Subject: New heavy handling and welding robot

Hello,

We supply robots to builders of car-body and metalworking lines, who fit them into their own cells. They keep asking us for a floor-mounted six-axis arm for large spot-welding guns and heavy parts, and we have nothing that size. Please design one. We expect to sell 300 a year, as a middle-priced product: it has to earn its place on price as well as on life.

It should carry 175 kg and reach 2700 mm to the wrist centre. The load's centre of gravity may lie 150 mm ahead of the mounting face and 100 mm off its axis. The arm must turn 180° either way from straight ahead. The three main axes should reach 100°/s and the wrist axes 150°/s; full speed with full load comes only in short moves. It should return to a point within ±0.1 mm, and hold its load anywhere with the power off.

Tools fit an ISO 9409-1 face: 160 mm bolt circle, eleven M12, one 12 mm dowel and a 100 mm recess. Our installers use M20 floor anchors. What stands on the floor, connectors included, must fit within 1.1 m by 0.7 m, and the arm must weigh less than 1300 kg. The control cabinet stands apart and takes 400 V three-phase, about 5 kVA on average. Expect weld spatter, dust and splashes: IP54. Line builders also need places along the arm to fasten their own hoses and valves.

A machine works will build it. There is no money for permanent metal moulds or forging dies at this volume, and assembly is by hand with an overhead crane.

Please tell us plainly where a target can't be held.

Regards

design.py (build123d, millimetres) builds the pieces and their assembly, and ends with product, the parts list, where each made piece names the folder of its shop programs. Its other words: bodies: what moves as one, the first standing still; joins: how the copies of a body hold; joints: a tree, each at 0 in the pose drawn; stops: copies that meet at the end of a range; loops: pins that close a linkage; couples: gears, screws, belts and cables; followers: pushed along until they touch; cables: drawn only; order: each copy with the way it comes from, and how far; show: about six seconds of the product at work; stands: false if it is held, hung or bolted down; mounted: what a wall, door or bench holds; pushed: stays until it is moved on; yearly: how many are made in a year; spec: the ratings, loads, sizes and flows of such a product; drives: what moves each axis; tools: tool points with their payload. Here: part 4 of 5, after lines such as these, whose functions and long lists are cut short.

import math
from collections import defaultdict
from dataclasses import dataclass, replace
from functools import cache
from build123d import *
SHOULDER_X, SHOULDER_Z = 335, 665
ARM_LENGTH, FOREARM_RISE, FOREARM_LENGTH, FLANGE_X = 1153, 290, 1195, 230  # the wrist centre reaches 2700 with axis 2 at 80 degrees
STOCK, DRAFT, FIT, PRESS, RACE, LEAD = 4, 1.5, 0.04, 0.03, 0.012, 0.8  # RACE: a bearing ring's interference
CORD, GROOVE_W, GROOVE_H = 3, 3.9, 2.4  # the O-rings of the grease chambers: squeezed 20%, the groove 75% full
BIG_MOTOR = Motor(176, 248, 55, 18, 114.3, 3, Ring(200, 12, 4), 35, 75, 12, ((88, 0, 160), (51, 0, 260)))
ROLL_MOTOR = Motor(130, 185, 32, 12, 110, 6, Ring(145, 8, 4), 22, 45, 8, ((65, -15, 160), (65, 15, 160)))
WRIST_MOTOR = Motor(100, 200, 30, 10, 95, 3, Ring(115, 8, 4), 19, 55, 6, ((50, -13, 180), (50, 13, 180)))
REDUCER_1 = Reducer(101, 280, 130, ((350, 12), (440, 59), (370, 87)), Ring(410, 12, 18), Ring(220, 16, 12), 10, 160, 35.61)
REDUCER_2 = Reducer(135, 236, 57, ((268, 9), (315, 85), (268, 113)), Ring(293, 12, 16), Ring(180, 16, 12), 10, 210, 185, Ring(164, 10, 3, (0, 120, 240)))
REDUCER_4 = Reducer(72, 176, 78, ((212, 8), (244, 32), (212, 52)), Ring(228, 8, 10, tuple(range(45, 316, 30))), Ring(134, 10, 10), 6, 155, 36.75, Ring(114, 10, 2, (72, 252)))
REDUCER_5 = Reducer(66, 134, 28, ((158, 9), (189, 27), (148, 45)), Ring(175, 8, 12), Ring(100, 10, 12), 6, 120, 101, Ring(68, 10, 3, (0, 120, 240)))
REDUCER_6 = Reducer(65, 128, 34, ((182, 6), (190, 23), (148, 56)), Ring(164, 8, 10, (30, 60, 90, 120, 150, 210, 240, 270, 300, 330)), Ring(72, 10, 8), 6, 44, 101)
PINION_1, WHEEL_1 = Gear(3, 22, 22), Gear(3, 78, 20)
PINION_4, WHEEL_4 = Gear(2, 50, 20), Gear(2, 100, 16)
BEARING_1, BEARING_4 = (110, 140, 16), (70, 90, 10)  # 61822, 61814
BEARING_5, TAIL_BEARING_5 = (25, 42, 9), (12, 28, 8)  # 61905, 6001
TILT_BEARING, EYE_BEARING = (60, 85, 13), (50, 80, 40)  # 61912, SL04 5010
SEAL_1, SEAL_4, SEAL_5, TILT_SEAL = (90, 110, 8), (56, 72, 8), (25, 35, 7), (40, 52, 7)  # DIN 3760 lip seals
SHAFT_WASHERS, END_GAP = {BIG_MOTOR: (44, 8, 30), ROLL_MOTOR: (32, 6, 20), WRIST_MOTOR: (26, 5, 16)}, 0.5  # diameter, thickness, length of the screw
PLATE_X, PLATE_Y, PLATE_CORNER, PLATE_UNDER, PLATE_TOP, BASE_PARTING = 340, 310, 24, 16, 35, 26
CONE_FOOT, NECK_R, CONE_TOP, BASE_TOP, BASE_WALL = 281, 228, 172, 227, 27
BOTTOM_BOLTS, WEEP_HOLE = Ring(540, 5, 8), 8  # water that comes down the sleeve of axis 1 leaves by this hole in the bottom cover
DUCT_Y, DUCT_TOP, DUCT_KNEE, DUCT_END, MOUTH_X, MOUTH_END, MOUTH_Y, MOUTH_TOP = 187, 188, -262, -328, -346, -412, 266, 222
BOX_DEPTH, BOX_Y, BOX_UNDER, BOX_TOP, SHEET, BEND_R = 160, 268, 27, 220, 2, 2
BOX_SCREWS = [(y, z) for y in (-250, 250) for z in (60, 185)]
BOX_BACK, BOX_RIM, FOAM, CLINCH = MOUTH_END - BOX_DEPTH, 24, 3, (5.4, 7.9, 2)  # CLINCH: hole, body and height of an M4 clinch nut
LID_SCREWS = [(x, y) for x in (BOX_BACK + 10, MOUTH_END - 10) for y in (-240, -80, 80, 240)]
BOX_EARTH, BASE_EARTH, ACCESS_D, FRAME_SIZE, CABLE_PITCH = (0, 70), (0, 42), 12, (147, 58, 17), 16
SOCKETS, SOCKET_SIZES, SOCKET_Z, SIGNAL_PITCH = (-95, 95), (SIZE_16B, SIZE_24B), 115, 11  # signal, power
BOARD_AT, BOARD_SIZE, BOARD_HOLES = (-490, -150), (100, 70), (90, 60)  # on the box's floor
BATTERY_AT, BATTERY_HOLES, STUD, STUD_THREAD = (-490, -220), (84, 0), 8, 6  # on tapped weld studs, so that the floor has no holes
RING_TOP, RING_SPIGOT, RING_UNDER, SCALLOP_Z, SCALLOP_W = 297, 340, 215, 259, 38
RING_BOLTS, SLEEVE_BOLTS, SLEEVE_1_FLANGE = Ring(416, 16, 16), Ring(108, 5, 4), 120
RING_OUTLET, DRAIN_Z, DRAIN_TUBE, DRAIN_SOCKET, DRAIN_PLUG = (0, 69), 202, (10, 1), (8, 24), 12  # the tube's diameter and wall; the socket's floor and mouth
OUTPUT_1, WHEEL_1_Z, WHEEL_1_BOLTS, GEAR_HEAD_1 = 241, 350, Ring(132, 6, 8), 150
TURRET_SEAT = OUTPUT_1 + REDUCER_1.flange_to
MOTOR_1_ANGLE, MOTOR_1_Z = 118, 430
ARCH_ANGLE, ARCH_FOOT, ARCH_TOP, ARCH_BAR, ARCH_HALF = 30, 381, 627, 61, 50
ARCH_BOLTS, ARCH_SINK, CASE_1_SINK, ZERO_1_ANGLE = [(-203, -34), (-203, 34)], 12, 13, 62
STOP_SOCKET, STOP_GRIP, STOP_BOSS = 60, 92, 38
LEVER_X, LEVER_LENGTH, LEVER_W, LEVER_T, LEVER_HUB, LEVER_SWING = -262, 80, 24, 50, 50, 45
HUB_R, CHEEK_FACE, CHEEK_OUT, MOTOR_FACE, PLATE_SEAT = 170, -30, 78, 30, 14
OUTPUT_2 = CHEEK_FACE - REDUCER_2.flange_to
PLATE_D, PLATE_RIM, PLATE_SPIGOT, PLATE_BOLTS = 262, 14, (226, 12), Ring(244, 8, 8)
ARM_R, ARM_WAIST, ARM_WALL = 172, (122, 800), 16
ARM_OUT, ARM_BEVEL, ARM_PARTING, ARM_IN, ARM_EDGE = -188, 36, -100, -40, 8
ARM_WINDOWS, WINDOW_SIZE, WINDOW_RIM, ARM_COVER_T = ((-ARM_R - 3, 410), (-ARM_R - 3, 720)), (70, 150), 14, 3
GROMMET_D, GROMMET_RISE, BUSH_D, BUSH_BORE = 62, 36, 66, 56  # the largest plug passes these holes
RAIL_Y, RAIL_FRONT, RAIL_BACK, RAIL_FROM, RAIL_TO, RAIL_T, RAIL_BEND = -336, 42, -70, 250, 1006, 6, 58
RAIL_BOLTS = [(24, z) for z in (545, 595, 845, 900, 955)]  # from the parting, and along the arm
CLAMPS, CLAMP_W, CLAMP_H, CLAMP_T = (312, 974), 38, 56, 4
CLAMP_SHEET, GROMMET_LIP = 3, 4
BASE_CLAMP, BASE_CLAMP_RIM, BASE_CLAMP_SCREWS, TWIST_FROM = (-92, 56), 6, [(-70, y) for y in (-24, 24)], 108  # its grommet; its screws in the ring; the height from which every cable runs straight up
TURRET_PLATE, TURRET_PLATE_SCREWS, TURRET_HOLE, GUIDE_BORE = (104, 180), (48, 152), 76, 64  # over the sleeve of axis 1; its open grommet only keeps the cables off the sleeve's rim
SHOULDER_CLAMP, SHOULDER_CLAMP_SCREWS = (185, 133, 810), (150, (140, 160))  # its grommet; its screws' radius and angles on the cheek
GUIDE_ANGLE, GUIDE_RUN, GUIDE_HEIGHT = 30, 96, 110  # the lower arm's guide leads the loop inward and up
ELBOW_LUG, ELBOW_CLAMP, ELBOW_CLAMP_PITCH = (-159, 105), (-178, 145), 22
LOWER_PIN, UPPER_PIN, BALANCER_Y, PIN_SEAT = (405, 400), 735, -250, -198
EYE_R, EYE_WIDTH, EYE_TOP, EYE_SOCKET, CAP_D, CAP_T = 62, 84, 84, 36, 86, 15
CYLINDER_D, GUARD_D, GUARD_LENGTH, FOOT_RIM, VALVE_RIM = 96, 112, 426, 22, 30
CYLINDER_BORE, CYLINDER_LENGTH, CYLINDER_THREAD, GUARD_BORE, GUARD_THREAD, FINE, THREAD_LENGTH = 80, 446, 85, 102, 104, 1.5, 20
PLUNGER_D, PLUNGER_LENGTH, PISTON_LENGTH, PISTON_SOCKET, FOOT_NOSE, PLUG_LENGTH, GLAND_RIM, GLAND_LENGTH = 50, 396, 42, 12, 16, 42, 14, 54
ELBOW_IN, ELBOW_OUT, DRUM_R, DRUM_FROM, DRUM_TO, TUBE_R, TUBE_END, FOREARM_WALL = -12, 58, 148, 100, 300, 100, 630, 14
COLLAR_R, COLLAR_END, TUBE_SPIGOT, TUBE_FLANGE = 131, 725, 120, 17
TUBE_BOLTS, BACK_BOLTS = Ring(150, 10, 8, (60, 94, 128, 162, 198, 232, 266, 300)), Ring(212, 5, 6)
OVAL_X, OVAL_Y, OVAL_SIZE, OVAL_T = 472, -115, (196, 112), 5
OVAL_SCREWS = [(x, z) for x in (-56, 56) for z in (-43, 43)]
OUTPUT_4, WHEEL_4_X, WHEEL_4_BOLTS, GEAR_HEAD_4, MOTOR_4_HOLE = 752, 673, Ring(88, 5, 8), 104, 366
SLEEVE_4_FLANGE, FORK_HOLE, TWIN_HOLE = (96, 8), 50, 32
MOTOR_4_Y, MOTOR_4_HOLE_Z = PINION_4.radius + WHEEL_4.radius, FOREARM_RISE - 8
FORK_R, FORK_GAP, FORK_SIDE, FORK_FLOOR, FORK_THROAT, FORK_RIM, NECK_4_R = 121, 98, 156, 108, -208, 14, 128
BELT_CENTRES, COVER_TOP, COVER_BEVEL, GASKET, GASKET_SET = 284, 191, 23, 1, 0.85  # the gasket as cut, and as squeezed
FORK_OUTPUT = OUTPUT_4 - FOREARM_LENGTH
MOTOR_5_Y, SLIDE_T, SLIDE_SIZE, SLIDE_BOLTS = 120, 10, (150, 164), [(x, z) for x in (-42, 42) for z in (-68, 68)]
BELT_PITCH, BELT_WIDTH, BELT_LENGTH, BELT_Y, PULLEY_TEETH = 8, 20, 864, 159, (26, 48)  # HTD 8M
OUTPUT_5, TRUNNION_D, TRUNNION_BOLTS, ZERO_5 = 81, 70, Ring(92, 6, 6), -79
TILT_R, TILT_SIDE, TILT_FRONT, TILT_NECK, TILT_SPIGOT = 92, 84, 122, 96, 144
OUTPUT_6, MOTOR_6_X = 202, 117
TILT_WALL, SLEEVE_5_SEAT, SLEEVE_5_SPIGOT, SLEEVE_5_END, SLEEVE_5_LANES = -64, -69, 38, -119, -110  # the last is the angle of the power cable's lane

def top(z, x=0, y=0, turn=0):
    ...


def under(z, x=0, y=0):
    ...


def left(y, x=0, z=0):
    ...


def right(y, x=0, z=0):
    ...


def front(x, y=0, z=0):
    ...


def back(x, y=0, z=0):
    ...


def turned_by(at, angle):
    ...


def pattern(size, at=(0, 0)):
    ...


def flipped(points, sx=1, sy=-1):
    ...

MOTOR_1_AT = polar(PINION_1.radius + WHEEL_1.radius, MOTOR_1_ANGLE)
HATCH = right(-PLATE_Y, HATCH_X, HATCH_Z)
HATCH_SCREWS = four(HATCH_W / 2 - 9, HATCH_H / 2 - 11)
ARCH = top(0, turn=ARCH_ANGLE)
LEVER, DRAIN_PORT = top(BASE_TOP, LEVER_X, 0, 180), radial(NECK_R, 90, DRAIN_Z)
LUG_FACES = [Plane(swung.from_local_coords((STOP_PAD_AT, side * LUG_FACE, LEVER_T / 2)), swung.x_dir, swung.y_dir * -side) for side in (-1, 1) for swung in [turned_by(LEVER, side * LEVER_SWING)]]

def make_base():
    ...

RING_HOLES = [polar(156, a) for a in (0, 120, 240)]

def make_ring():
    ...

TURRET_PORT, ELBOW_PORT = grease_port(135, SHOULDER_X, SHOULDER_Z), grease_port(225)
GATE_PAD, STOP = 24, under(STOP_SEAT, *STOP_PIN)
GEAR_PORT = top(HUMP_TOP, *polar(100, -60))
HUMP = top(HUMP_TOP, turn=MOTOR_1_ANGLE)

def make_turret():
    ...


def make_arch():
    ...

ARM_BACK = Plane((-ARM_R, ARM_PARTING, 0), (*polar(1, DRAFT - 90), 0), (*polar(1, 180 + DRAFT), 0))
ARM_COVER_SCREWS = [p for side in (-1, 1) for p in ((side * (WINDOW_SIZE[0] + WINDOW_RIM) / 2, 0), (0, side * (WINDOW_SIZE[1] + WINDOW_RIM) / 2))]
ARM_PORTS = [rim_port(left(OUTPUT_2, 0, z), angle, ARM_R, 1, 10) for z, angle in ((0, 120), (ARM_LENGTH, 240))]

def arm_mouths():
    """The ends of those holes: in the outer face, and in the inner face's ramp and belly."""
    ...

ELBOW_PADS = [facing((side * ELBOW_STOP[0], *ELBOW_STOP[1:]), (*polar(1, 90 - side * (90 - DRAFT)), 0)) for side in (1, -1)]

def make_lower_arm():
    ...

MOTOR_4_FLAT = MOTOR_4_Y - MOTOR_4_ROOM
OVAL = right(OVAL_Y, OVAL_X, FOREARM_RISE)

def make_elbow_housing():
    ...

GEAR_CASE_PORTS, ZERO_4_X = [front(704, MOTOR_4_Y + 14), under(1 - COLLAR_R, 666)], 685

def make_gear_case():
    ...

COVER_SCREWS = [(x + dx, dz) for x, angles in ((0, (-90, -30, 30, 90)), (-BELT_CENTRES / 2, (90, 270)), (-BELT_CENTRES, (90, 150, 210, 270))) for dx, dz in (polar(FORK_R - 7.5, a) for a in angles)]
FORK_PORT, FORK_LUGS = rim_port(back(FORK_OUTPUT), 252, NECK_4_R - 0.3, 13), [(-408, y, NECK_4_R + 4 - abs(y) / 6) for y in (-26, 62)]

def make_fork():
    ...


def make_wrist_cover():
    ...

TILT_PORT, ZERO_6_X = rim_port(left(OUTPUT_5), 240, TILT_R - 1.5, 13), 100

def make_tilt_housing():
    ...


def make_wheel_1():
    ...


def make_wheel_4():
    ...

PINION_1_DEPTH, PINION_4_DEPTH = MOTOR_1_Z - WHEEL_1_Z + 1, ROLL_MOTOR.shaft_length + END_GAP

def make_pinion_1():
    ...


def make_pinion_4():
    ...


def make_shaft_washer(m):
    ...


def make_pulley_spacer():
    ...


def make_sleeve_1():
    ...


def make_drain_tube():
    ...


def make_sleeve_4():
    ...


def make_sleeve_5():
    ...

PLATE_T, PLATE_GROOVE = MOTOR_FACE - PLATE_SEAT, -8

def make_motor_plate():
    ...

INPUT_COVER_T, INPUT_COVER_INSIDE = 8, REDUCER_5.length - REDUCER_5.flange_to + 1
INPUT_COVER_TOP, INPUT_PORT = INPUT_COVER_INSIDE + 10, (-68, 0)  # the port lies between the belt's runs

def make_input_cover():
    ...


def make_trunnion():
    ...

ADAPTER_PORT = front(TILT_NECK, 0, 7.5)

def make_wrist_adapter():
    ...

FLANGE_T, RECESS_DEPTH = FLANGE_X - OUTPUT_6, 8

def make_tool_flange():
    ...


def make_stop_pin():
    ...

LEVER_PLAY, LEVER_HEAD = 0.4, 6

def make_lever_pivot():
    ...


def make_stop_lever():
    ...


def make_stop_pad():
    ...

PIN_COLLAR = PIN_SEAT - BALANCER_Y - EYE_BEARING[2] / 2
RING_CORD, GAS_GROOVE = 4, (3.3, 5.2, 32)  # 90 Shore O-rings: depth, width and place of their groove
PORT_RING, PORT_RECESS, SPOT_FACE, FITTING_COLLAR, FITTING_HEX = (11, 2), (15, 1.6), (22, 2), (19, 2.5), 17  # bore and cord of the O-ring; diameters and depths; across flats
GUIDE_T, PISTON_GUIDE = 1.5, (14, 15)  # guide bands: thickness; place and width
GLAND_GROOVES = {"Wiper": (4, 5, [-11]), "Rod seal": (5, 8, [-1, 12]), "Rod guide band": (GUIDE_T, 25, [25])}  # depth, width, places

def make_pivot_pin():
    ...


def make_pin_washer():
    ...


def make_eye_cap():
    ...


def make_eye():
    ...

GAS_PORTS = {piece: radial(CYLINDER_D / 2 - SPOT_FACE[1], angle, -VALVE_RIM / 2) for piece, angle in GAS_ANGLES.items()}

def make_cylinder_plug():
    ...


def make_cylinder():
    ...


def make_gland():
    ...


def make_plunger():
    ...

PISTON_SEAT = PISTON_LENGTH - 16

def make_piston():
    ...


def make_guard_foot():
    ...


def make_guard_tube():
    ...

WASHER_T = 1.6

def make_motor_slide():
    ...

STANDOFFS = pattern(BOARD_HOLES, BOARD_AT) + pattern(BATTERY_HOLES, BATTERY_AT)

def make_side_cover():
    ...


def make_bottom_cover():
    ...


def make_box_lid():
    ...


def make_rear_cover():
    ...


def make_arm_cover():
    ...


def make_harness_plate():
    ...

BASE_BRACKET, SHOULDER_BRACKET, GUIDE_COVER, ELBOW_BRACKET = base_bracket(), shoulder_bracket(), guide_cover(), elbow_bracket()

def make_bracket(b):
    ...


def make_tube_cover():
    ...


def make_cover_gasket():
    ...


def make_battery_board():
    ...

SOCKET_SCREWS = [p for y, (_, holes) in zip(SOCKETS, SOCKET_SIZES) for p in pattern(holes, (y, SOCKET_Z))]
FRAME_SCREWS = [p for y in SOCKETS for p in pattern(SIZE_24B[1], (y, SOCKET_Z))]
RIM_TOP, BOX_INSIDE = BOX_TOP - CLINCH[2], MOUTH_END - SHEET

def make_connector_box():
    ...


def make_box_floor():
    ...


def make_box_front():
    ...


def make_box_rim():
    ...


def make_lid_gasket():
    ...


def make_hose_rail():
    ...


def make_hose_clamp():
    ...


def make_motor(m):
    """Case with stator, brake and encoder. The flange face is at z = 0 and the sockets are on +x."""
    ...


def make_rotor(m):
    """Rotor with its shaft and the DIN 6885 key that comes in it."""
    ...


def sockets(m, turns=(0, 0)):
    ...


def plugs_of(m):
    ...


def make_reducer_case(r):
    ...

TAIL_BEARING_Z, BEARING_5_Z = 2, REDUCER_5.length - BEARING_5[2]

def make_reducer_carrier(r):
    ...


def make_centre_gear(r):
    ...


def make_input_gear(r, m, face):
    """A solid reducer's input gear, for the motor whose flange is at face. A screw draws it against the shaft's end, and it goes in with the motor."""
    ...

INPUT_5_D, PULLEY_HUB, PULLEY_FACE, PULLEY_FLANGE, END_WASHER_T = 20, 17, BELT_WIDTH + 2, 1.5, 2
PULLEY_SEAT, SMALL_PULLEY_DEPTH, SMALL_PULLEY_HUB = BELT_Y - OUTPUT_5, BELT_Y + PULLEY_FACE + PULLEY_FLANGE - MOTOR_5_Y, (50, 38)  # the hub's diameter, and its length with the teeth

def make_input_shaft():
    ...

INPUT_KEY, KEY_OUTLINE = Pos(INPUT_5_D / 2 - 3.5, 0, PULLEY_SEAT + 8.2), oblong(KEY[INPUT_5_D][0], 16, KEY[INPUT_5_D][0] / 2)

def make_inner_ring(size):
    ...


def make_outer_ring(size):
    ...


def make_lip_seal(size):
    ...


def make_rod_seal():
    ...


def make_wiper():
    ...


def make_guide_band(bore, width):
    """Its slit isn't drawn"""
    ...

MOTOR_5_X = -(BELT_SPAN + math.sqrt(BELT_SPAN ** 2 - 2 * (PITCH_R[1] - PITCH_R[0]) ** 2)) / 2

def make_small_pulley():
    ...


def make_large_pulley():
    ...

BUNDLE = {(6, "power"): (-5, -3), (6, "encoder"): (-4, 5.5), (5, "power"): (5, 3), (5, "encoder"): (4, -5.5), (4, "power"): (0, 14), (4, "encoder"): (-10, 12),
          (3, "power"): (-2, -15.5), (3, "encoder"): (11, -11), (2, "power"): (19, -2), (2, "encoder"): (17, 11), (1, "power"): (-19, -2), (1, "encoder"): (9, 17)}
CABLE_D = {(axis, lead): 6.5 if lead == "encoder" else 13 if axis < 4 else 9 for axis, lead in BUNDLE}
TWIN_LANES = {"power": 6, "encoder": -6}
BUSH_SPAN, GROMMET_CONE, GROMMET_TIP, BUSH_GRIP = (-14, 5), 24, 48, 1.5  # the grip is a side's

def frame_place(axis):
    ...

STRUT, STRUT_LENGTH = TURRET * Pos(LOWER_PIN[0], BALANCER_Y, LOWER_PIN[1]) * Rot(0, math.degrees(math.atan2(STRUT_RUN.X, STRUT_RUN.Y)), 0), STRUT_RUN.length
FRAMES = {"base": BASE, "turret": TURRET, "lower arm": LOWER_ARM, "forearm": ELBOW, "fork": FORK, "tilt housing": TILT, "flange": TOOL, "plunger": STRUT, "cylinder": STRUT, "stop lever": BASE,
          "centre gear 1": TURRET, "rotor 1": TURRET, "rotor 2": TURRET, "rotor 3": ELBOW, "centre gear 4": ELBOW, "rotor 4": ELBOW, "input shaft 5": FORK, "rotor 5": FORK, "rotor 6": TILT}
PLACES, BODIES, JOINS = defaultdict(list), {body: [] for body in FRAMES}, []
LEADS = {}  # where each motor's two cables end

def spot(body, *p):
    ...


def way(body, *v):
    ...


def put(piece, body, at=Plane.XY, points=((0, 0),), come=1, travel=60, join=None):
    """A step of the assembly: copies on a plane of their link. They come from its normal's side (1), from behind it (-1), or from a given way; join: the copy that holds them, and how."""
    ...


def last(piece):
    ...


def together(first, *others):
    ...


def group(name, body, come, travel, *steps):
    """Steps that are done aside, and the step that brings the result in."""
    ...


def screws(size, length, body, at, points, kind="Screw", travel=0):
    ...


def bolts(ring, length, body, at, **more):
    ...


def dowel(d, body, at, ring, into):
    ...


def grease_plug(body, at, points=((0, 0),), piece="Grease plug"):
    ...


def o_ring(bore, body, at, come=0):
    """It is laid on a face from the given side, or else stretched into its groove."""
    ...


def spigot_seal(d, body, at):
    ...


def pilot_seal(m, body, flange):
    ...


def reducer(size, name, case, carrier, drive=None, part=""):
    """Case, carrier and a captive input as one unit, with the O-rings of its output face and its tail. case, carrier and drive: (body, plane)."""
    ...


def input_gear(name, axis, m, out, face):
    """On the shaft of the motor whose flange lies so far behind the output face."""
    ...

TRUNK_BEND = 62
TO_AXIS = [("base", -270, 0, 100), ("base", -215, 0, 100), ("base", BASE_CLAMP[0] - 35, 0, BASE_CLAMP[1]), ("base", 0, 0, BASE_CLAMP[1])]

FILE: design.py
TO_ARCH = [("turret", 0, 0, ARCH_TOP + 85)]
TO_SHOULDER = [("turret", *SHOULDER_CLAMP[:2], z) for z in (ARCH_TOP + 85, SHOULDER_CLAMP[2] + 420)]
TO_ARM = [("lower arm", *GUIDE_COVER.at.from_local_coords((x, 0, z))) for x, z in ((-150, GUIDE_HEIGHT), (GUIDE_RUN, GUIDE_HEIGHT), (GUIDE_RUN, -103))]
TO_ELBOW = [*(("lower arm", x, ARM_PARTING, ARM_WINDOWS[1][1] + GROMMET_RISE) for x in (-ARM_R + 100, -ARM_R - 120)), ("lower arm", -350, 130, 900)]
TO_WRIST = [("forearm", -290, 170, 200), ("forearm", -70, 0, FOREARM_RISE), ("forearm", 220, 0, FOREARM_RISE), ("fork", FORK_OUTPUT + 30, 0, 0)]
TRUNK = [*TO_AXIS, *TO_ARCH, *TO_SHOULDER, *TO_ARM, *TO_ELBOW, *TO_WRIST]


def in_trunk(offset):
    """The trunk's corners for a cable that lies so far from its middle. Under axis 1 all cables bend about one centre."""
    spots = [Vector(spot(*p)) for p in TRUNK]
    ways = [(b - a).normalized() for a, b in zip(spots, spots[1:])]
    off, path = Vector(way("base", 0, *offset)), []
    for corner, p, a, b in zip(TRUNK, spots, [ways[0], *ways], [*ways, ways[-1]]):
        lead = off.dot(b) / (1 + a.dot(b))
        path.append((corner[0], p + off - a * lead, TWIST_FROM - (p + off).Z if corner == TO_AXIS[-1] else TRUNK_BEND))
        off -= (a + b) * lead
    return path


def across_trunk(corner, body, origin):
    """The bundle's own plane, at a place on the straight that leads to the corner."""
    k = TRUNK.index(corner)
    middle, beside = ([(FRAMES[body].inverse() * Pos(p)).position for _, p, _ in in_trunk(offset)[k - 1:k + 1]] for offset in ((0, 0), (10, 0)))
    along, off = (middle[1] - middle[0]).normalized(), beside[1] - middle[1]
    return Plane(origin, off - along * off.dot(along), along)


def cable_bush(body, at, casting, corner):
    """A slit bush, and the split insert that seals it and grips the cables."""
    return [put("Cable bush", body, at, join=(casting, "press")),
            put("Cable insert", body, across_trunk(corner, body, at.offset(sum(BUSH_SPAN) / 2).origin), come=tuple(at.z_dir), join=(last("Cable bush"), "press"))]


def bracket(piece, body, b, screw, kind="Button screw", travel=60):
    return [put(piece, body, b.at, travel=travel), screws(*screw, body, b.at.offset(CLAMP_SHEET), b.holes[0][1], kind)]


def clamp_grommet(piece, body, at, sheet, come=1):
    return put(piece, body, at, come=come, travel=20, join=(f"{sheet}-1", "snap"))


def motor(axis, name, body, at, phase=0):
    return together(put(name, body, at), put(f"{name} rotor", f"rotor {axis}", turned_by(at, phase)))


def plugs(axis, name, m, body, at, turns):
    steps = []
    for lead, socket, plug, piece in zip(("power", "encoder"), sockets(m, turns), plugs_of(m), ("Power plug" if m is BIG_MOTOR else "Small power plug", "Encoder plug")):
        seat = Plane(at.location * socket.location)
        steps.append(put(piece, body, seat, travel=20, join=(last(name), "press")))
        LEADS[axis, lead] = (body, seat.from_local_coords((plug[0] / 2, 0, plug[2] / 2)), seat.x_dir)
    return steps


def on_shaft(piece, axis, m, at, depth, phase):
    """A keyed pinion or pulley whose far face lies so deep under the motor's flange, and the washer and screw that clamp it."""
    body, seat, (_, t, length) = f"rotor {axis}", turned_by(at, phase).offset(-depth), SHAFT_WASHERS[m]
    end = Plane(at.offset(-m.shaft_length - END_GAP).origin, at.x_dir, -at.z_dir)
    return [put(piece, body, seat, come=-1, travel=90), put(f"Shaft washer {axis}", body, end, travel=25), screws(m.centre, length, body, end.offset(t), [(0, 0)], "Shaft screw")]


def axis_1():
    r, out, wheel = REDUCER_1, top(OUTPUT_1), top(WHEEL_1_Z, turn=MOTOR_1_ANGLE)
    races, flange = top(WHEEL_1_Z + WHEEL_1.width + 2), top(MOTOR_1_Z, *MOTOR_1_AT, MOTOR_1_ANGLE + 90)
    phase = 180 / PINION_1.teeth - 90
    return [put("Base", "base"), dowel(10, "base", top(BASE_TOP), RING_BOLTS, "Base-1"), *[put("Stop pad", "base", at, travel=15, join=("Base-1", "glue")) for at in LUG_FACES], put("Stop lever", "stop lever", LEVER.offset(LEVER_PLAY / 4)),
            put("Lever pivot", "base", LEVER, travel=90), screws(10, 100, "base", LEVER.offset(LEVER_T + LEVER_PLAY + LEVER_HEAD), [(0, 0)]),
            group("ring", "base", (0, 0, 1), 120, put("Scalloped ring", "base"), grease_plug("base", under(RING_UNDER), flipped(RING_HOLES), "Hole plug"),
                  put("Drain elbow", "base", top(RING_UNDER, *RING_OUTLET), come=-1, travel=25), o_ring(SEAL_1[0], "base", under(RING_UNDER + GROOVE_H / 2), 1), put("Sleeve 1", "base", top(RING_UNDER), come=-1, travel=200),
                  bolts(SLEEVE_BOLTS, 12, "base", under(RING_UNDER - 6)), put("Sleeve bush", "base", under(RING_UNDER - 6), travel=25, join=("Sleeve 1-1", "press"))),
            bolts(RING_BOLTS, 55, "base", top(SCALLOP_Z), kind="Painted screw"),
            put("Drain tube", "base", left(RING_OUTLET[1] + DRAIN_SOCKET[0], 0, DRAIN_Z), travel=160, join=("Base-1", "glue")), grease_plug("base", DRAIN_PORT, piece="Drain plug"),
            group("turret", "turret", (0, 0, 1), 250, put("Turret", "turret"), put("Harness plate", "turret", HUMP), screws(5, 10, "turret", HUMP.offset(CLAMP_SHEET), pattern(TURRET_PLATE_SCREWS), "Button screw"),
                  clamp_grommet("Turret grommet", "turret", HUMP.offset(CLAMP_SHEET / 2), "Harness plate"),
                  put("Arch", "turret", ARCH), screws(10, 60, "turret", Plane(ARCH.location * under(TURRET_SEAT + ARCH_SINK).location), ARCH_BOLTS, travel=110),
                  cable_bush("turret", top(ARCH_TOP), "Arch-1", TO_ARCH[-1]), put("Stop pin", "turret", STOP, travel=70), screws(10, 110, "turret", STOP.offset(STOP_GRIP - STOP_SOCKET), [(0, 0)], travel=160),
                  put("Lip seal 90", "turret", races.offset(BEARING_1[2] + 2), come=-1, travel=130, join=("Turret-1", "press")),
                  group("reducer 1", "turret", (0, 0, -1), 130, reducer(1, "Reducer 1", ("turret", out), ("base", out), ("centre gear 1", top(OUTPUT_1, turn=MOTOR_1_ANGLE)), "centre gear"),
                        dowel(10, "turret", top(TURRET_SEAT), r.case_ring, "Reducer 1 case-1"), dowel(10, "base", under(OUTPUT_1), r.out_ring, "Reducer 1 carrier-1"),
                        put("Wheel 1", "centre gear 1", wheel), bolts(WHEEL_1_BOLTS, 20, "centre gear 1", wheel.offset(WHEEL_1.width - 6.5)),
                        together(put("Bearing 61822 inner ring", "centre gear 1", races, join=("Wheel 1-1", "press")), put("Bearing 61822 outer ring", "turret", races))),
                  bolts(r.case_ring, 35, "turret", under(OUTPUT_1 + r.flange_from + CASE_1_SINK), travel=110), grease_plug("turret", GEAR_PORT)),
            bolts(r.out_ring, 50, "base", under(RING_UNDER)), bracket("Base bracket", "base", BASE_BRACKET, (6, 12), "Thread lock screw", 230),
            clamp_grommet("Base grommet", "base", across_trunk(TO_AXIS[-1], "base", BASE_BRACKET.grommet), "Base bracket"), pilot_seal(BIG_MOTOR, "turret", flange),
            group("motor 1", "turret", (0, 0, 1), 120, motor(1, "Main motor", "turret", flange, phase), on_shaft("Pinion 1", 1, BIG_MOTOR, flange, PINION_1_DEPTH, phase)),
            bolts(BIG_MOTOR.ring, 35, "turret", flange.offset(BIG_MOTOR.flange), travel=320), plugs(1, "Main motor", BIG_MOTOR, "turret", flange, (180, 90))]


def cheek_drive(axis, body, x, z, arm_z, turn, plug_turns, port):
    """The steps that follow once a main reducer lies between its cheek and the lower arm."""
    plate, flange = left(PLATE_SEAT, x, z), turned_by(left(MOTOR_FACE, x, z), turn)
    return [bolts(REDUCER_2.out_ring, 140, "lower arm", left(OUTPUT_2 + REDUCER_2.length - 17, 0, arm_z), travel=260),
            *group(f"motor plate {axis}", body, (0, 1, 0), 100, put("Motor plate", body, plate), spigot_seal(PLATE_SPIGOT[0], body, plate.offset(PLATE_GROOVE))),
            bolts(PLATE_BOLTS, 25, body, plate.offset(PLATE_RIM), travel=100), pilot_seal(BIG_MOTOR, body, flange),
            *group(f"motor {axis}", body, (0, 1, 0), 180, motor(axis, "Main motor", body, flange, -turn), input_gear("Main reducer", axis, BIG_MOTOR, left(OUTPUT_2, x, z), MOTOR_FACE - OUTPUT_2)),
            bolts(BIG_MOTOR.ring, 35, body, flange.offset(BIG_MOTOR.flange), travel=320), *plugs(axis, "Main motor", BIG_MOTOR, body, flange, plug_turns), grease_plug(body, port)]


def cheek_reducer(axis, body, x, z, arm_z):
    r, out = REDUCER_2, left(OUTPUT_2, x, z)
    return [*group(f"reducer {axis}", body, (0, -1, 0), 150, reducer(2, "Main reducer", (body, out), ("lower arm", left(OUTPUT_2, 0, arm_z))),
                   dowel(10, body, left(CHEEK_FACE, x, z), r.case_ring, last("Main reducer case")),
                   dowel(10, "lower arm", right(OUTPUT_2, 0, arm_z), r.out_ring, last("Main reducer carrier"))), bolts(r.case_ring, 45, body, right(OUTPUT_2 + r.flange_from, x, z), travel=120)]


def arm_covers():
    lower, upper = [back(x, ARM_PARTING, z) for x, z in ARM_WINDOWS]
    lanes = lambda at, corner: across_trunk(corner, "lower arm", at.from_local_coords((0, -GROMMET_RISE, ARM_COVER_T)))
    return [*bracket("Guide cover", "lower arm", GUIDE_COVER, (5, 10)), put("Lower arm grommet", "lower arm", lanes(lower, TO_ARM[-1]), come=-1, travel=30, join=("Guide cover-1", "snap")),
            clamp_grommet("Loop grommet", "lower arm", across_trunk(TO_ARM[1], "lower arm", GUIDE_COVER.grommet), "Guide cover", -1),
            put("Arm cover", "lower arm", upper), screws(5, 10, "lower arm", upper.offset(ARM_COVER_T), ARM_COVER_SCREWS, "Button screw"),
            put("Upper arm grommet", "lower arm", lanes(upper, TO_ELBOW[1]), join=("Arm cover-1", "snap"))]


def axis_2():
    return [cheek_reducer(2, "turret", SHOULDER_X, SHOULDER_Z, 0),
            group("lower arm", "lower arm", (0, -1, 0), 260, put("Lower arm", "lower arm"), [put("Buffer", "lower arm", at, travel=30) for at in ELBOW_PADS],
                  *[grease_plug("lower arm", at, piece="Hole plug") for at in arm_mouths()], *[grease_plug("lower arm", at) for at in ARM_PORTS], arm_covers()),
            cheek_drive(2, "turret", SHOULDER_X, SHOULDER_Z, 0, 90, (90, 90), TURRET_PORT), bracket("Shoulder bracket", "turret", SHOULDER_BRACKET, (6, 12)),
            clamp_grommet("Loop grommet", "turret", across_trunk(TO_SHOULDER[-1], "turret", SHOULDER_BRACKET.grommet), "Shoulder bracket")]


def axis_3():
    return [group("elbow", "forearm", (0, 1, 0), 320, put("Elbow housing", "forearm"),
                  put("Twin grommet", "forearm", left(MOTOR_4_FLAT, MOTOR_4_HOLE, MOTOR_4_HOLE_Z), travel=25, join=("Elbow housing-1", "press")), cheek_reducer(3, "forearm", 0, 0, ARM_LENGTH)),
            cheek_drive(3, "forearm", 0, 0, ARM_LENGTH, 0, (-90, -90), ELBOW_PORT), bracket("Elbow bracket", "forearm", ELBOW_BRACKET, (6, 12)),
            clamp_grommet("Elbow grommet", "forearm", turned_by(back(*ELBOW_BRACKET.grommet), 180), "Elbow bracket")]


def axis_4():
    r, z = REDUCER_4, FOREARM_RISE
    out, wheel, flange = back(OUTPUT_4, 0, z), back(WHEEL_4_X, 0, z), turned_by(back(TUBE_END, MOTOR_4_Y, z), 90)
    races, phase = wheel.offset(WHEEL_4.width + 2), 180 / PINION_4.teeth - 90
    return [put("Fork", "fork"), grease_plug("fork", FORK_PORT), put("Wrist insert", "fork", across_trunk(TO_WRIST[-1], "fork", (FORK_OUTPUT + SLEEVE_4_FLANGE[1] + 6, 0, 0)), come=-1, join=("Fork-1", "press")),
            group("sleeve 4", "fork", (-1, 0, 0), 60, put("Sleeve 4", "fork", back(FORK_OUTPUT)), spigot_seal(SLEEVE_4_FLANGE[0], "fork", back(FORK_OUTPUT + SLEEVE_4_FLANGE[1] / 2))),
            group("reducer 4", "fork", (-1, 0, 0), 150, reducer(4, "Reducer 4", ("forearm", out), ("fork", back(FORK_OUTPUT)), ("centre gear 4", out), "centre gear"),
                  dowel(6, "fork", front(FORK_OUTPUT), r.out_ring, "Reducer 4 carrier-1")),
            bolts(r.out_ring, 80, "fork", back(FORK_OUTPUT - r.length + 11), travel=150), put("Wheel 4", "centre gear 4", wheel, travel=70), bolts(WHEEL_4_BOLTS, 16, "centre gear 4", wheel.offset(WHEEL_4.width - 5.5)),
            together(put("Bearing 61814 inner ring", "centre gear 4", races, join=("Wheel 4-1", "press")), put("Bearing 61814 outer ring", "forearm", races)),
            group("gear case", "forearm", (-1, 0, 0), 130, put("Gear case", "forearm", top(z)), put("Lip seal 56", "forearm", races.offset(BEARING_4[2] + 2), come=-1, travel=110, join=("Gear case-1", "press")),
                  *[grease_plug("forearm", Plane(Pos(0, 0, z) * at.location)) for at in GEAR_CASE_PORTS], dowel(6, "forearm", back(TUBE_END, 0, z), TUBE_BOLTS, "Gear case-1")),
            bolts(r.case_ring, 65, "forearm", back(TUBE_END + 20, 0, z), travel=100), o_ring(ROLL_MOTOR.pilot, "forearm", flange.offset(-GROOVE_H / 2), 1),
            group("motor 4", "forearm", (-1, 0, 0), 80, motor(4, "Roll motor", "forearm", flange, phase), on_shaft("Pinion 4", 4, ROLL_MOTOR, flange, PINION_4_DEPTH, phase)),
            bolts(ROLL_MOTOR.ring, 25, "forearm", flange.offset(ROLL_MOTOR.flange), travel=240), plugs(4, "Roll motor", ROLL_MOTOR, "forearm", flange, (180, 180))]


MOTOR_6 = turned_by(back(MOTOR_6_X), 270)  # its sockets look up, out of the tilt housing's open back
SLEEVE_5_MOUTH = turned_by(right(SLEEVE_5_END), SLEEVE_5_LANES)


def axis_6():
    r, out, adapter = REDUCER_6, back(OUTPUT_6), front(TILT_FRONT)
    return [group("drive 6", "tilt housing", (1, 0, 0), 260, put("Wrist adapter", "tilt housing", adapter), grease_plug("tilt housing", Plane(adapter.location * ADAPTER_PORT.location)),
                  pilot_seal(WRIST_MOTOR, "tilt housing", MOTOR_6), motor(6, "Wrist motor", "tilt housing", MOTOR_6, 90), bolts(WRIST_MOTOR.ring, 20, "tilt housing", MOTOR_6.offset(WRIST_MOTOR.flange), travel=250),
                  input_gear("Reducer 6", 6, WRIST_MOTOR, out, OUTPUT_6 - MOTOR_6_X)),
            group("reducer 6", "tilt housing", (1, 0, 0), 80, reducer(6, "Reducer 6", ("tilt housing", out), ("flange", out)), dowel(6, "flange", front(OUTPUT_6), r.out_ring, "Reducer 6 carrier-1")),
            bolts(r.case_ring, 65, "tilt housing", front(OUTPUT_6 - r.steps[0][1] - 23), travel=100), put("Tool flange", "flange", front(OUTPUT_6)), bolts(r.out_ring, 25, "flange", front(OUTPUT_6 + 10), kind="Black screw", travel=50),
            grease_plug("flange", front(FLANGE_X - RECESS_DEPTH), piece="Flange plug")]

def axis_5():
    r, out, slide, pulley = REDUCER_5, left(OUTPUT_5), left(MOTOR_5_Y, -BELT_CENTRES), left(BELT_Y)
    cover, races, flange = out.offset(r.flange_to), left(-TILT_SIDE), turned_by(right(MOTOR_5_Y, MOTOR_5_X), 180)
    shaft_bearing = lambda name, z, come: together(put(f"Bearing {name} inner ring", "input shaft 5", out.offset(z), come=come, join=("Reducer 5 input shaft-1", "press")),
                                                   put(f"Bearing {name} outer ring", "tilt housing", out.offset(z)))
    return [group("tilt housing", "tilt housing", (1, 0, 0), 260, put("Tilt housing", "tilt housing"), grease_plug("tilt housing", TILT_PORT),
                  together(put("Bearing 61912 outer ring", "tilt housing", races, come=-1, join=("Tilt housing-1", "press")), put("Bearing 61912 inner ring", "fork", races)), *axis_6()),
            put("Sleeve 5", "tilt housing", right(SLEEVE_5_SEAT), travel=100, join=("Tilt housing-1", "press")),
            put("Trunnion", "fork", left(-FORK_FLOOR), come=-1, travel=100), bolts(TRUNNION_BOLTS, 25, "fork", right(-FORK_FLOOR - 8), travel=80),
            put("Lip seal 40", "fork", left(-FORK_FLOOR - 8), come=-1, travel=30, join=("Trunnion-1", "press")), put("Twin grommet", "tilt housing", SLEEVE_5_MOUTH, travel=25, join=("Sleeve 5-1", "press")),
            put("Zero hole plug", "fork", right(-FORK_FLOOR - STOCK, ZERO_5), travel=20, join=("Fork-1", "press")), plugs(6, "Wrist motor", WRIST_MOTOR, "tilt housing", MOTOR_6, (-90, 0)),
            group("reducer 5", "fork", (0, 1, 0), 100, reducer(5, "Reducer 5", ("fork", out), ("tilt housing", out), ("input shaft 5", out), "input shaft"),
                  shaft_bearing(6001, TAIL_BEARING_Z, -1), shaft_bearing(61905, BEARING_5_Z, 1), dowel(6, "tilt housing", right(OUTPUT_5), r.out_ring, "Reducer 5 carrier-1")),
            bolts(r.out_ring, 70, "tilt housing", out.offset(r.length - 11), travel=120),
            group("input cover", "fork", (0, 1, 0), 70, put("Input cover", "fork", cover), grease_plug("fork", cover.offset(INPUT_COVER_TOP + 1), [INPUT_PORT]),
                  put("Lip seal 25", "fork", cover.offset(INPUT_COVER_TOP - SEAL_5[2]), travel=20, join=("Input cover-1", "press"))),
            bolts(r.case_ring, 45, "fork", cover.offset(INPUT_COVER_T), travel=100), put("Key", "input shaft 5", Plane(out.location * INPUT_KEY), come=(1, 0, 0), travel=20, join=("Reducer 5 input shaft-1", "press")),
            put("Large pulley", "input shaft 5", pulley), put("End washer", "input shaft 5", pulley.offset(PULLEY_HUB)), screws(8, 16, "input shaft 5", pulley.offset(PULLEY_HUB + END_WASHER_T), [(0, 0)], "Black button screw"),
            group("motor 5", "fork", (0, 1, 0), 280, motor(5, "Wrist motor", "fork", flange), put("Motor slide", "fork", left(MOTOR_5_Y, MOTOR_5_X), travel=80),
                  bolts(WRIST_MOTOR.ring, 20, "fork", flange.offset(WRIST_MOTOR.flange), travel=250), plugs(5, "Wrist motor", WRIST_MOTOR, "fork", flange, (0, 0)),
                  put("Pulley spacer", "rotor 5", flange.offset(SMALL_PULLEY_HUB[1] - SMALL_PULLEY_DEPTH), come=-1), on_shaft("Small pulley", 5, WRIST_MOTOR, flange, SMALL_PULLEY_DEPTH, 0)),
            put("Washer", "fork", slide.offset(SLIDE_T), SLIDE_BOLTS), screws(8, 25, "fork", slide.offset(SLIDE_T + WASHER_T), SLIDE_BOLTS, travel=60),
            {"put": put("Belt", "fork", pulley.offset(1))["put"], "in_place": "wound"}]  # laid on slack, and tensioned by the slide against a meter; its teeth aren't drawn


def covers():
    steps = []
    for at in (left(FORK_SIDE), right(-FORK_SIDE)):
        steps += [put("Cover gasket", "fork", at), put("Wrist cover", "fork", at.offset(GASKET_SET)), screws(5, 16, "fork", at.offset(GASKET_SET + 6), COVER_SCREWS, "Painted screw", 50)]
    rear = back(DRUM_FROM, 0, FOREARM_RISE)
    return [*steps, put("Tube cover", "forearm", OVAL), screws(5, 12, "forearm", OVAL.offset(OVAL_T), OVAL_SCREWS, "Countersunk screw"), put("Rear cover", "forearm", rear, travel=300),
            bolts(BACK_BOLTS, 10, "forearm", rear.offset(3), kind="Button screw", travel=300),
            put("Rear grommet", "forearm", across_trunk(TO_WRIST[2], "forearm", rear.offset(3).origin), come=-1, travel=300, join=("Rear cover-1", "snap"))]


CYLINDER_FROM, PLUNGER_FROM = STRUT_LENGTH - EYE_TOP - VALVE_RIM - CYLINDER_LENGTH, EYE_TOP + FOOT_RIM + FOOT_NOSE
PISTON_FROM = PLUNGER_FROM + PLUNGER_LENGTH - PISTON_SOCKET
STRUT_TRAVEL = (PISTON_FROM + PISTON_LENGTH + PLUG_LENGTH - CYLINDER_LENGTH - CYLINDER_FROM, PISTON_FROM - GLAND_LENGTH - CYLINDER_FROM)


def in_groove(piece, body, at):
    return {"put": put(piece, body, at)["put"], "in_place": "opened"}


def balancer():
    """It is pinned on without gas, and charged on the robot."""
    pins = (("turret", right(PIN_SEAT, *LOWER_PIN)), ("lower arm", right(PIN_SEAT, 0, UPPER_PIN)))
    gland, plug, piston, foot, ring = top(CYLINDER_FROM), under(CYLINDER_FROM + CYLINDER_LENGTH), top(PISTON_FROM), top(EYE_TOP + FOOT_RIM), GAS_GROOVE[2] + GAS_GROOVE[1] / 2
    ports = {piece: Plane(plug.location * at.location) for piece, at in GAS_PORTS.items()}
    steps = [put("Pivot pin", body, at, travel=60) for body, at in pins]
    steps.append(group("balancer", "cylinder", (0, -1, 0), 110, put("Plunger", "plunger", top(PLUNGER_FROM)),
                       group("gland", "cylinder", (0, 0, 1), 120, put("Gland", "cylinder", gland), o_ring(73, "cylinder", gland.offset(ring)),
                             [in_groove(piece, "cylinder", gland.offset(z)) for piece, (_, _, places) in GLAND_GROOVES.items() for z in places]),
                       put("Piston", "plunger", piston), screws(16, 50, "plunger", piston.offset(PISTON_SEAT), [(0, 0)], travel=80), in_groove("Piston guide band", "plunger", piston.offset(PISTON_GUIDE[0])),
                       put("Cylinder", "cylinder", gland, travel=140),
                       group("cylinder plug", "cylinder", (0, 0, 1), 60, put("Cylinder plug", "cylinder", plug), o_ring(73, "cylinder", plug.offset(ring)),
                             [step for piece, at in ports.items() for step in (o_ring(PORT_RING[0], "cylinder", at.offset(-PORT_RECESS[1] / 2), 1), put(piece, "cylinder", at, travel=25))]),
                       put("Guard tube", "plunger", foot, come=-1, travel=500), put("Guard foot", "plunger", foot, come=-1, travel=80),
                       put("Eye", "plunger", come=-1, join=("Plunger-1", "press")), put("Eye", "cylinder", Plane((0, 0, STRUT_LENGTH), (-1, 0, 0), (0, 0, -1)), come=-1, join=("Cylinder plug-1", "press")),
                       *[together(put("Eye bearing outer ring", eye, right(EYE_BEARING[2] / 2, 0, z), travel=90, join=(f"Eye-{k}", "press")), put("Eye bearing inner ring", body, at.offset(PIN_COLLAR)))
                         for k, eye, z, (body, at) in zip((1, 2), ("plunger", "cylinder"), (0, STRUT_LENGTH), pins)]))
    for k, eye, z, (body, at) in zip((1, 2), ("plunger", "cylinder"), (0, STRUT_LENGTH), pins):
        seat = at.offset(PIN_COLLAR + EYE_BEARING[2])
        steps += [put("Pin washer", body, seat), screws(16, 140, body, seat.offset(6), [(0, 0)], travel=170), put("Eye cap", eye, right(-EYE_WIDTH / 2, 0, z), join=(f"Eye-{k}", "press"))]
    return [*steps, group("rail", "lower arm", (-1, 0, 0), 120, put("Hose rail", "lower arm"),
                          *[put("Hose clamp", "lower arm", top(z, RAIL_FRONT, RAIL_Y), come=(0, -1, 0), join=("Hose rail-1", "weld")) for z in CLAMPS]),  # MAG fillets
            screws(10, 20, "lower arm", ARM_BACK.offset(RAIL_T), RAIL_BOLTS, "Painted screw")]


def connections():
    wall, deck, inside, front_ = back(BOX_BACK), top(BOX_UNDER + SHEET + STUD), back(BOX_INSIDE), front(MOUTH_END)
    # The nuts are clinched: the press squeezes the sheet into a groove of their shank
    nuts = lambda at, points, sheet: put("Clinch nut", "base", at, points, travel=15, join=(sheet, "press"))
    welded = ("Connector box-1", "weld")
    JOINS.extend(["Box front-1", sheet, "weld"] for sheet in ("Box floor-1", "Box rim-1"))  # every seam of the box is welded tight
    return [group("box", "base", (-1, 0, 0), 60, put("Connector box", "base"), nuts(front(BOX_BACK + SHEET), SOCKET_SCREWS, "Connector box-1"),
                  group("box floor", "base", (0, 0, -1), 30, put("Box floor", "base", top(BOX_UNDER), join=welded), put("Standoff", "base", top(BOX_UNDER + SHEET), STANDOFFS, travel=20, join=("Box floor-1", "weld"))),
                  group("box front", "base", (1, 0, 0), 30, put("Box front", "base", front(BOX_INSIDE), join=welded), nuts(inside, flipped(FRAME_SCREWS), "Box front-1")),
                  group("box rim", "base", (0, 0, 1), 30, put("Box rim", "base", top(RIM_TOP - SHEET), join=welded), nuts(top(RIM_TOP), LID_SCREWS, "Box rim-1")),
                  *[put(piece, "base", front_, [(y, SOCKET_Z)]) for piece, y in zip(("Encoder cable frame", "Power cable frame"), SOCKETS)], screws(4, 10, "base", front_.offset(5), FRAME_SCREWS, travel=50),
                  put("Battery board", "base", deck, [BOARD_AT], travel=200), screws(3, 6, "base", deck.offset(1.6), pattern(BOARD_HOLES, BOARD_AT), "Pan screw"),
                  put("Battery pack", "base", deck, [BATTERY_AT], travel=200), screws(3, 6, "base", deck.offset(2), pattern(BATTERY_HOLES, BATTERY_AT), "Pan screw")),
            screws(6, 12, "base", inside, flipped(BOX_SCREWS), travel=190), screws(6, 12, "base", inside, flipped([BASE_EARTH]), "Earth screw", 190),
            put("Blanking plug", "base", wall, flipped([*BOX_SCREWS, BASE_EARTH]), join=("Connector box-1", "press")),
            *[put(piece, "base", wall, [(y, -SOCKET_Z)]) for piece, y in zip(("Signal socket", "Power socket"), SOCKETS)],
            screws(4, 10, "base", wall.offset(5), flipped(SOCKET_SCREWS), travel=50), screws(6, 12, "base", wall, flipped([BOX_EARTH]), "Earth screw"),
            {**put("Earth nut", "base", front(BOX_BACK + SHEET), [BOX_EARTH]), "path": [way("base", 50, 0, 0), way("base", 0, 0, 200)]},
            put("Lid gasket", "base", top(RIM_TOP)), put("Box lid", "base", top(BOX_TOP)), screws(4, 6, "base", top(BOX_TOP + SHEET), LID_SCREWS, "Black button screw"),
            put("Bottom cover", "base", under(PLATE_UNDER)), bolts(BOTTOM_BOLTS, 10, "base", under(PLATE_UNDER - SHEET), kind="Button screw"),
            put("Side cover", "base", HATCH), screws(5, 10, "base", HATCH.offset(SHEET), HATCH_SCREWS, "Button screw")]


STEPS = [*axis_1(), *axis_2(), *axis_3(), group("wrist", "fork", (1, 0, 0), 300, *axis_4(), *axis_5()),
         bolts(TUBE_BOLTS, 30, "forearm", back(TUBE_END - TUBE_FLANGE, 0, FOREARM_RISE), travel=800), *balancer(), *covers(), *connections()]
ORDER = [s for step in STEPS for s in (step if isinstance(step, list) else [step])]
ORDER[0] = {"put": ORDER[0]["put"]}

# The harness. A cabinet of its own, with six drives and the safety board, feeds the two sockets; its stop button takes the drives' power and drops the brakes
#   Power socket (left, size 24 B, male): six three-phase drive outputs, 400 V; 24 V 8 A for the brakes; protective earth.
#     Motors 1 to 3: drives of 24 A, 55 A peak, on 4 x 4 + 2 x 1 mm2, 13 across. Motor 4: 9 A, 27 A peak; motors 5 and 6: 6 A, 18 A peak; each on 4 x 1.5 + 2 x 0.5 mm2, 9 across.
#     Each brake has its drive's 24 V 1.5 A output, on the pair in its motor's cable. An earth wire of 6 mm2 goes to the box's stud, and on to the base's own screw, both on bare metal.
#     Turret, elbow housing, fork and tilt housing are earthed through their motors' earth cores; the lower arm carries only sheathed cables. The cabinet fuses each rail.
#   Signal socket (right, size 16 B, female): 5 V 1.5 A from the drives. Each encoder and thermistor reaches its drive's feedback input on 4 screened pairs, 6.5 across.
#   Battery pack: 3.6 V, 1 mA, through the battery board and the signal socket's insert to one pair of each encoder cable; it keeps the turn counts.
#   It is made up on the bench with all its plugs and threaded from the base, since every bush, grommet and frame is split. Its cables are robot grade, for 360 degrees of twist a metre (axis 4 asks 300).
#   Each cable is gripped on its motor's own link: those of motors 1 and 2 in the arch's insert, 3 in the elbow bracket, 4 in the rear cover, 5 in the wrist insert, 6 in the sleeve of axis 5.
#   The spiral wrap of its free loops isn't drawn
def cable(d, finish, path):
    """A cable through corners (body, point, bend radius), as the points where its bends begin, turn and end."""
    spots = [p for _, p, _ in path]
    ways = [(b - a).normalized() for a, b in zip(spots, spots[1:])]
    through = [(path[0][0], spots[0], ways[0])]
    for (body, p, r), a, b in zip(path[1:], ways, ways[1:]):
        half = math.radians(a.get_angle(b)) / 2
        middle = p + (b - a) * (r * (1 / math.cos(half) - 1) / (2 * math.sin(half))) if half > 0.01 else p
        bend = [(p - a * r * math.tan(half), a), (middle, (a + b).normalized()), (p + b * r * math.tan(half), b)]
        through += [(body, *point) for point in (bend if half > 0.04 else bend[1:2])]
    through.append((path[-1][0], spots[-1], ways[-1]))
    return {"d": d, "finish": finish, "through": [[body, [round(v, 2) for v in p], [round(v, 4) for v in w]] for body, p, w in through]}


def corners_on(body, r, *points):
    return [(body, Vector(spot(body, *p)), r) for p in points]


def motor_cable(axis, lead):
    power, d = lead == "power", CABLE_D[axis, lead]
    r, trunk, (body, end, out), pin = 3.2 * d, in_trunk(BUNDLE[axis, lead]), LEADS[axis, lead], SOCKETS[power] + frame_place(axis)
    up_to = lambda corner: trunk[:TRUNK.index(corner) + 1]
    below = up_to(TO_AXIS[-1])
    rise = lambda z: [*below, ("turret", Vector(*tuple(below[-1][1])[:2], z), r)]
    if axis == 1:
        level = ARCH_TOP + 47
        path = [*rise(level), *corners_on(body, r, ARCH.from_local_coords((-103, 26, level)), (end.X, end.Y, level))] if power else [*rise(end.Z), *corners_on(body, r, end + out * 90)]
    elif axis == 2:
        path = [*rise(ARCH_TOP + (85 if power else 100)), *corners_on(body, r, (150, end.Y, end.Z))]
    elif axis == 3:
        y = ELBOW_CLAMP[1] - TWIN_LANES[lead]
        path = [*up_to(TO_ELBOW[-1]), *corners_on(body, r, (-490, y - 55, 2 * TWIN_LANES[lead]), (-260, y, 0), (-108, y, 0), (-108, y, 104), (end.X, end.Y, 104))]
    elif axis == 4:
        lane = (MOTOR_4_HOLE + TWIN_LANES[lead], MOTOR_4_HOLE_Z)
        path = [*up_to(TO_WRIST[-2]), *corners_on(body, r, (lane[0], 0, lane[1]), (lane[0], end.Y, lane[1]), (lane[0], end.Y, end.Z))]
    elif axis == 5:
        path = [*trunk, *corners_on(body, r, (end.X, -4, end.Z))]
    else:  # a loose half turn under the right cover, between the wrist insert and the sleeve's grommet, takes up the tilt
        (x, _, z), lane, beside = SLEEVE_5_MOUTH.from_local_coords((TWIN_LANES[lead], 0)), 8 if power else -8, TILT_WALL + 7
        over = [(end.X, beside)] if power else [(-28, beside), (-28, end.Y)]
        turn = [(-376, 0, lane), (-338, -142, lane), (-110, -142, 70 + lane), (60 + lane, -142, 70 + lane), (60 + lane, SLEEVE_5_END - 34, -lane)]
        path = [*trunk, *corners_on("fork", r, *turn), *corners_on(body, r, (x, SLEEVE_5_END - 34, z), (x, beside, z), *((*p, end.Z) for p in over))]
    contact = SOCKETS[0] + frame_place(axis) * SIGNAL_PITCH / CABLE_PITCH
    in_box = [(BOX_BACK + 20, pin)] if power else [(BOX_BACK + 20, contact), (BOX_BACK + 60, contact), (MOUTH_END - 40, pin)]
    start = corners_on("base", r, *((*p, SOCKET_Z) for p in (*in_box, (MOUTH_END + 50, pin))))
    return cable(d, "black rubber", [*start, *path, *corners_on(body, r, end)])


def box_wire(d, finish, *points):
    return cable(d, finish, corners_on("base", 3.2 * d, *points))


DECK = BOX_UNDER + SHEET + STUD + 1.6
BOARD_SUPPLY, BOARD_OUTPUT = (-30, -26), (0, 24)  # the board's two connectors
CABLES = [*(motor_cable(*lead) for lead in BUNDLE),
          *(box_wire(1.6, colour, *[(BATTERY_AT[0] + x, BATTERY_AT[1], z) for z in (DECK + 28, DECK + 45)], *[(BOARD_AT[0] + BOARD_SUPPLY[0] + pin, BOARD_AT[1] + BOARD_SUPPLY[1], z) for z in (DECK + 45, DECK)])
            for colour, x, pin in (("red plastic", -24, 0), ("black plastic", 24, 2.5))),
          box_wire(6, "grey plastic", *[(BOARD_AT[0] + BOARD_OUTPUT[0], BOARD_AT[1] + BOARD_OUTPUT[1], z) for z in (DECK, SOCKET_Z - 11)], (BOX_BACK + 20, BOARD_AT[1] + BOARD_OUTPUT[1], SOCKET_Z - 11)),
          box_wire(4.5, "green plastic", (BOX_BACK + 20, SOCKETS[1] - 44, SOCKET_Z - 11), (BOX_BACK + 50, SOCKETS[1] - 44, SOCKET_Z - 11), (BOX_BACK + 50, *BOX_EARTH), (BOX_BACK + 12, *BOX_EARTH)),
          box_wire(4.5, "green plastic", (BOX_BACK + 12, *BOX_EARTH), (BOX_BACK + 60, BOX_EARTH[0] - 30, BOX_EARTH[1]), (BOX_INSIDE - 40, *BASE_EARTH), (BOX_INSIDE - 6, *BASE_EARTH))]


def copies(piece, shape):
    return [place * shape for place in PLACES[piece]]


if __name__ == "__main__":
    assembly = Compound(children=[
        *copies("Base", make_base()),  # Base
        *copies("Scalloped ring", make_ring()),  # Scalloped ring
        *copies("Turret", make_turret()),  # Turret
        *copies("Arch", make_arch()),  # Arch
        *copies("Lower arm", make_lower_arm()),  # Lower arm
        *copies("Elbow housing", make_elbow_housing()),  # Elbow housing
        *copies("Gear case", make_gear_case()),  # Gear case
        *copies("Fork", make_fork()),  # Fork
        *copies("Wrist cover", make_wrist_cover()),  # Wrist cover
        *copies("Tilt housing", make_tilt_housing()),  # Tilt housing
        *copies("Wheel 1", make_wheel_1()),  # Wheel 1
        *copies("Pinion 1", make_pinion_1()),  # Pinion 1
        *copies("Wheel 4", make_wheel_4()),  # Wheel 4
        *copies("Pinion 4", make_pinion_4()),  # Pinion 4
        *copies("Small pulley", make_small_pulley()),  # Small pulley
        *copies("Large pulley", make_large_pulley()),  # Large pulley
        *copies("Shaft washer 1", make_shaft_washer(BIG_MOTOR)),  # Shaft washer 1
        *copies("Shaft washer 4", make_shaft_washer(ROLL_MOTOR)),  # Shaft washer 4
        *copies("Shaft washer 5", make_shaft_washer(WRIST_MOTOR)),  # Shaft washer 5
        *copies("Pulley spacer", make_pulley_spacer()),  # Pulley spacer
        *copies("Sleeve 1", make_sleeve_1()),  # Sleeve 1
        *copies("Sleeve 4", make_sleeve_4()),  # Sleeve 4
        *copies("Sleeve 5", make_sleeve_5()),  # Sleeve 5
        *copies("Drain tube", make_drain_tube()),  # Drain tube
        *copies("Motor plate", make_motor_plate()),  # Motor plate
        *copies("Motor slide", make_motor_slide()),  # Motor slide
        *copies("Input cover", make_input_cover()),  # Input cover
        *copies("Trunnion", make_trunnion()),  # Trunnion
        *copies("Wrist adapter", make_wrist_adapter()),  # Wrist adapter
        *copies("Tool flange", make_tool_flange()),  # Tool flange
        *copies("Stop pin", make_stop_pin()),  # Stop pin
        *copies("Stop lever", make_stop_lever()),  # Stop lever
        *copies("Lever pivot", make_lever_pivot()),  # Lever pivot
        *copies("Stop pad", make_stop_pad()),  # Stop pad
        *copies("Pivot pin", make_pivot_pin()),  # Pivot pin
        *copies("Pin washer", make_pin_washer()),  # Pin washer
        *copies("Eye", make_eye()),  # Eye
        *copies("Eye cap", make_eye_cap()),  # Eye cap
        *copies("Cylinder", make_cylinder()),  # Cylinder
        *copies("Plunger", make_plunger()),  # Plunger
        *copies("Cylinder plug", make_cylinder_plug()),  # Cylinder plug
        *copies("Guard tube", make_guard_tube()),  # Guard tube
        *copies("Guard foot", make_guard_foot()),  # Guard foot
        *copies("Piston", make_piston()),  # Piston
        *copies("Gland", make_gland()),  # Gland
        *copies("Hose rail", make_hose_rail()),  # Hose rail
        *copies("Hose clamp", make_hose_clamp()),  # Hose clamp
        *copies("Connector box", make_connector_box()),  # Connector box
        *copies("Box lid", make_box_lid()),  # Box lid
        *copies("Box floor", make_box_floor()),  # Box floor
        *copies("Box front", make_box_front()),  # Box front
        *copies("Box rim", make_box_rim()),  # Box rim
        *copies("Lid gasket", make_lid_gasket()),  # Lid gasket
        *copies("Side cover", make_side_cover()),  # Side cover
        *copies("Bottom cover", make_bottom_cover()),  # Bottom cover
        *copies("Rear cover", make_rear_cover()),  # Rear cover
        *copies("Arm cover", make_arm_cover()),  # Arm cover
        *copies("Guide cover", make_bracket(GUIDE_COVER)),  # Guide cover
        *copies("Base bracket", make_bracket(BASE_BRACKET)),  # Base bracket
        *copies("Shoulder bracket", make_bracket(SHOULDER_BRACKET)),  # Shoulder bracket
        *copies("Elbow bracket", make_bracket(ELBOW_BRACKET)),  # Elbow bracket
        *copies("Harness plate", make_harness_plate()),  # Harness plate
        *copies("Tube cover", make_tube_cover()),  # Tube cover
        *copies("Cover gasket", make_cover_gasket()),  # Cover gasket
        *copies("Battery board", make_battery_board()),  # Battery board
        *copies("Main motor", make_motor(BIG_MOTOR)),  # Main motor
        *copies("Main motor rotor", make_rotor(BIG_MOTOR)),  # Main motor rotor
        *copies("Roll motor", make_motor(ROLL_MOTOR)),  # Roll motor
        *copies("Roll motor rotor", make_rotor(ROLL_MOTOR)),  # Roll motor rotor
        *copies("Wrist motor", make_motor(WRIST_MOTOR)),  # Wrist motor
        *copies("Wrist motor rotor", make_rotor(WRIST_MOTOR)),  # Wrist motor rotor
        *copies("Reducer 1 case", make_reducer_case(REDUCER_1)),  # Reducer 1 case
        *copies("Reducer 1 carrier", make_reducer_carrier(REDUCER_1)),  # Reducer 1 carrier
        *copies("Reducer 1 centre gear", make_centre_gear(REDUCER_1)),  # Reducer 1 centre gear

        *copies("Main reducer case", make_reducer_case(REDUCER_2)),  # Main reducer case
        *copies("Main reducer carrier", make_reducer_carrier(REDUCER_2)),  # Main reducer carrier
        *copies("Main reducer input gear", make_input_gear(REDUCER_2, BIG_MOTOR, MOTOR_FACE - OUTPUT_2)),  # Main reducer input gear
        *copies("Reducer 4 case", make_reducer_case(REDUCER_4)),  # Reducer 4 case
        *copies("Reducer 4 carrier", make_reducer_carrier(REDUCER_4)),  # Reducer 4 carrier
        *copies("Reducer 4 centre gear", make_centre_gear(REDUCER_4)),  # Reducer 4 centre gear
        *copies("Reducer 5 case", make_reducer_case(REDUCER_5)),  # Reducer 5 case
        *copies("Reducer 5 carrier", make_reducer_carrier(REDUCER_5)),  # Reducer 5 carrier
        *copies("Reducer 5 input shaft", make_input_shaft()),  # Reducer 5 input shaft
        *copies("Reducer 6 case", make_reducer_case(REDUCER_6)),  # Reducer 6 case
        *copies("Reducer 6 carrier", make_reducer_carrier(REDUCER_6)),  # Reducer 6 carrier
        *copies("Reducer 6 input gear", make_input_gear(REDUCER_6, WRIST_MOTOR, OUTPUT_6 - MOTOR_6_X)),  # Reducer 6 input gear
        *copies("Bearing 61822 inner ring", make_inner_ring(BEARING_1)),  # Bearing 61822 inner ring
        *copies("Bearing 61822 outer ring", make_outer_ring(BEARING_1)),  # Bearing 61822 outer ring
        *copies("Bearing 61814 inner ring", make_inner_ring(BEARING_4)),  # Bearing 61814 inner ring
        *copies("Bearing 61814 outer ring", make_outer_ring(BEARING_4)),  # Bearing 61814 outer ring
        *copies("Bearing 61912 inner ring", make_inner_ring(TILT_BEARING)),  # Bearing 61912 inner ring
        *copies("Bearing 61912 outer ring", make_outer_ring(TILT_BEARING)),  # Bearing 61912 outer ring
        *copies("Bearing 61905 inner ring", make_inner_ring(BEARING_5)),  # Bearing 61905 inner ring
        *copies("Bearing 61905 outer ring", make_outer_ring(BEARING_5)),  # Bearing 61905 outer ring
        *copies("Bearing 6001 inner ring", make_inner_ring(TAIL_BEARING_5)),  # Bearing 6001 inner ring
        *copies("Bearing 6001 outer ring", make_outer_ring(TAIL_BEARING_5)),  # Bearing 6001 outer ring
        *copies("Eye bearing inner ring", make_inner_ring(EYE_BEARING)),  # Eye bearing inner ring
        *copies("Eye bearing outer ring", make_outer_ring(EYE_BEARING)),  # Eye bearing outer ring
        *copies("Lip seal 90", make_lip_seal(SEAL_1)),  # Lip seal 90
        *copies("Lip seal 56", make_lip_seal(SEAL_4)),  # Lip seal 56
        *copies("Lip seal 25", make_lip_seal(SEAL_5)),  # Lip seal 25
        *copies("Lip seal 40", make_lip_seal(TILT_SEAL)),  # Lip seal 40
        *copies("Rod seal", make_rod_seal()),  # Rod seal
        *copies("Wiper", make_wiper()),  # Wiper
        *copies("Rod guide band", make_guide_band(PLUNGER_D, GLAND_GROOVES["Rod guide band"][1])),  # Rod guide band
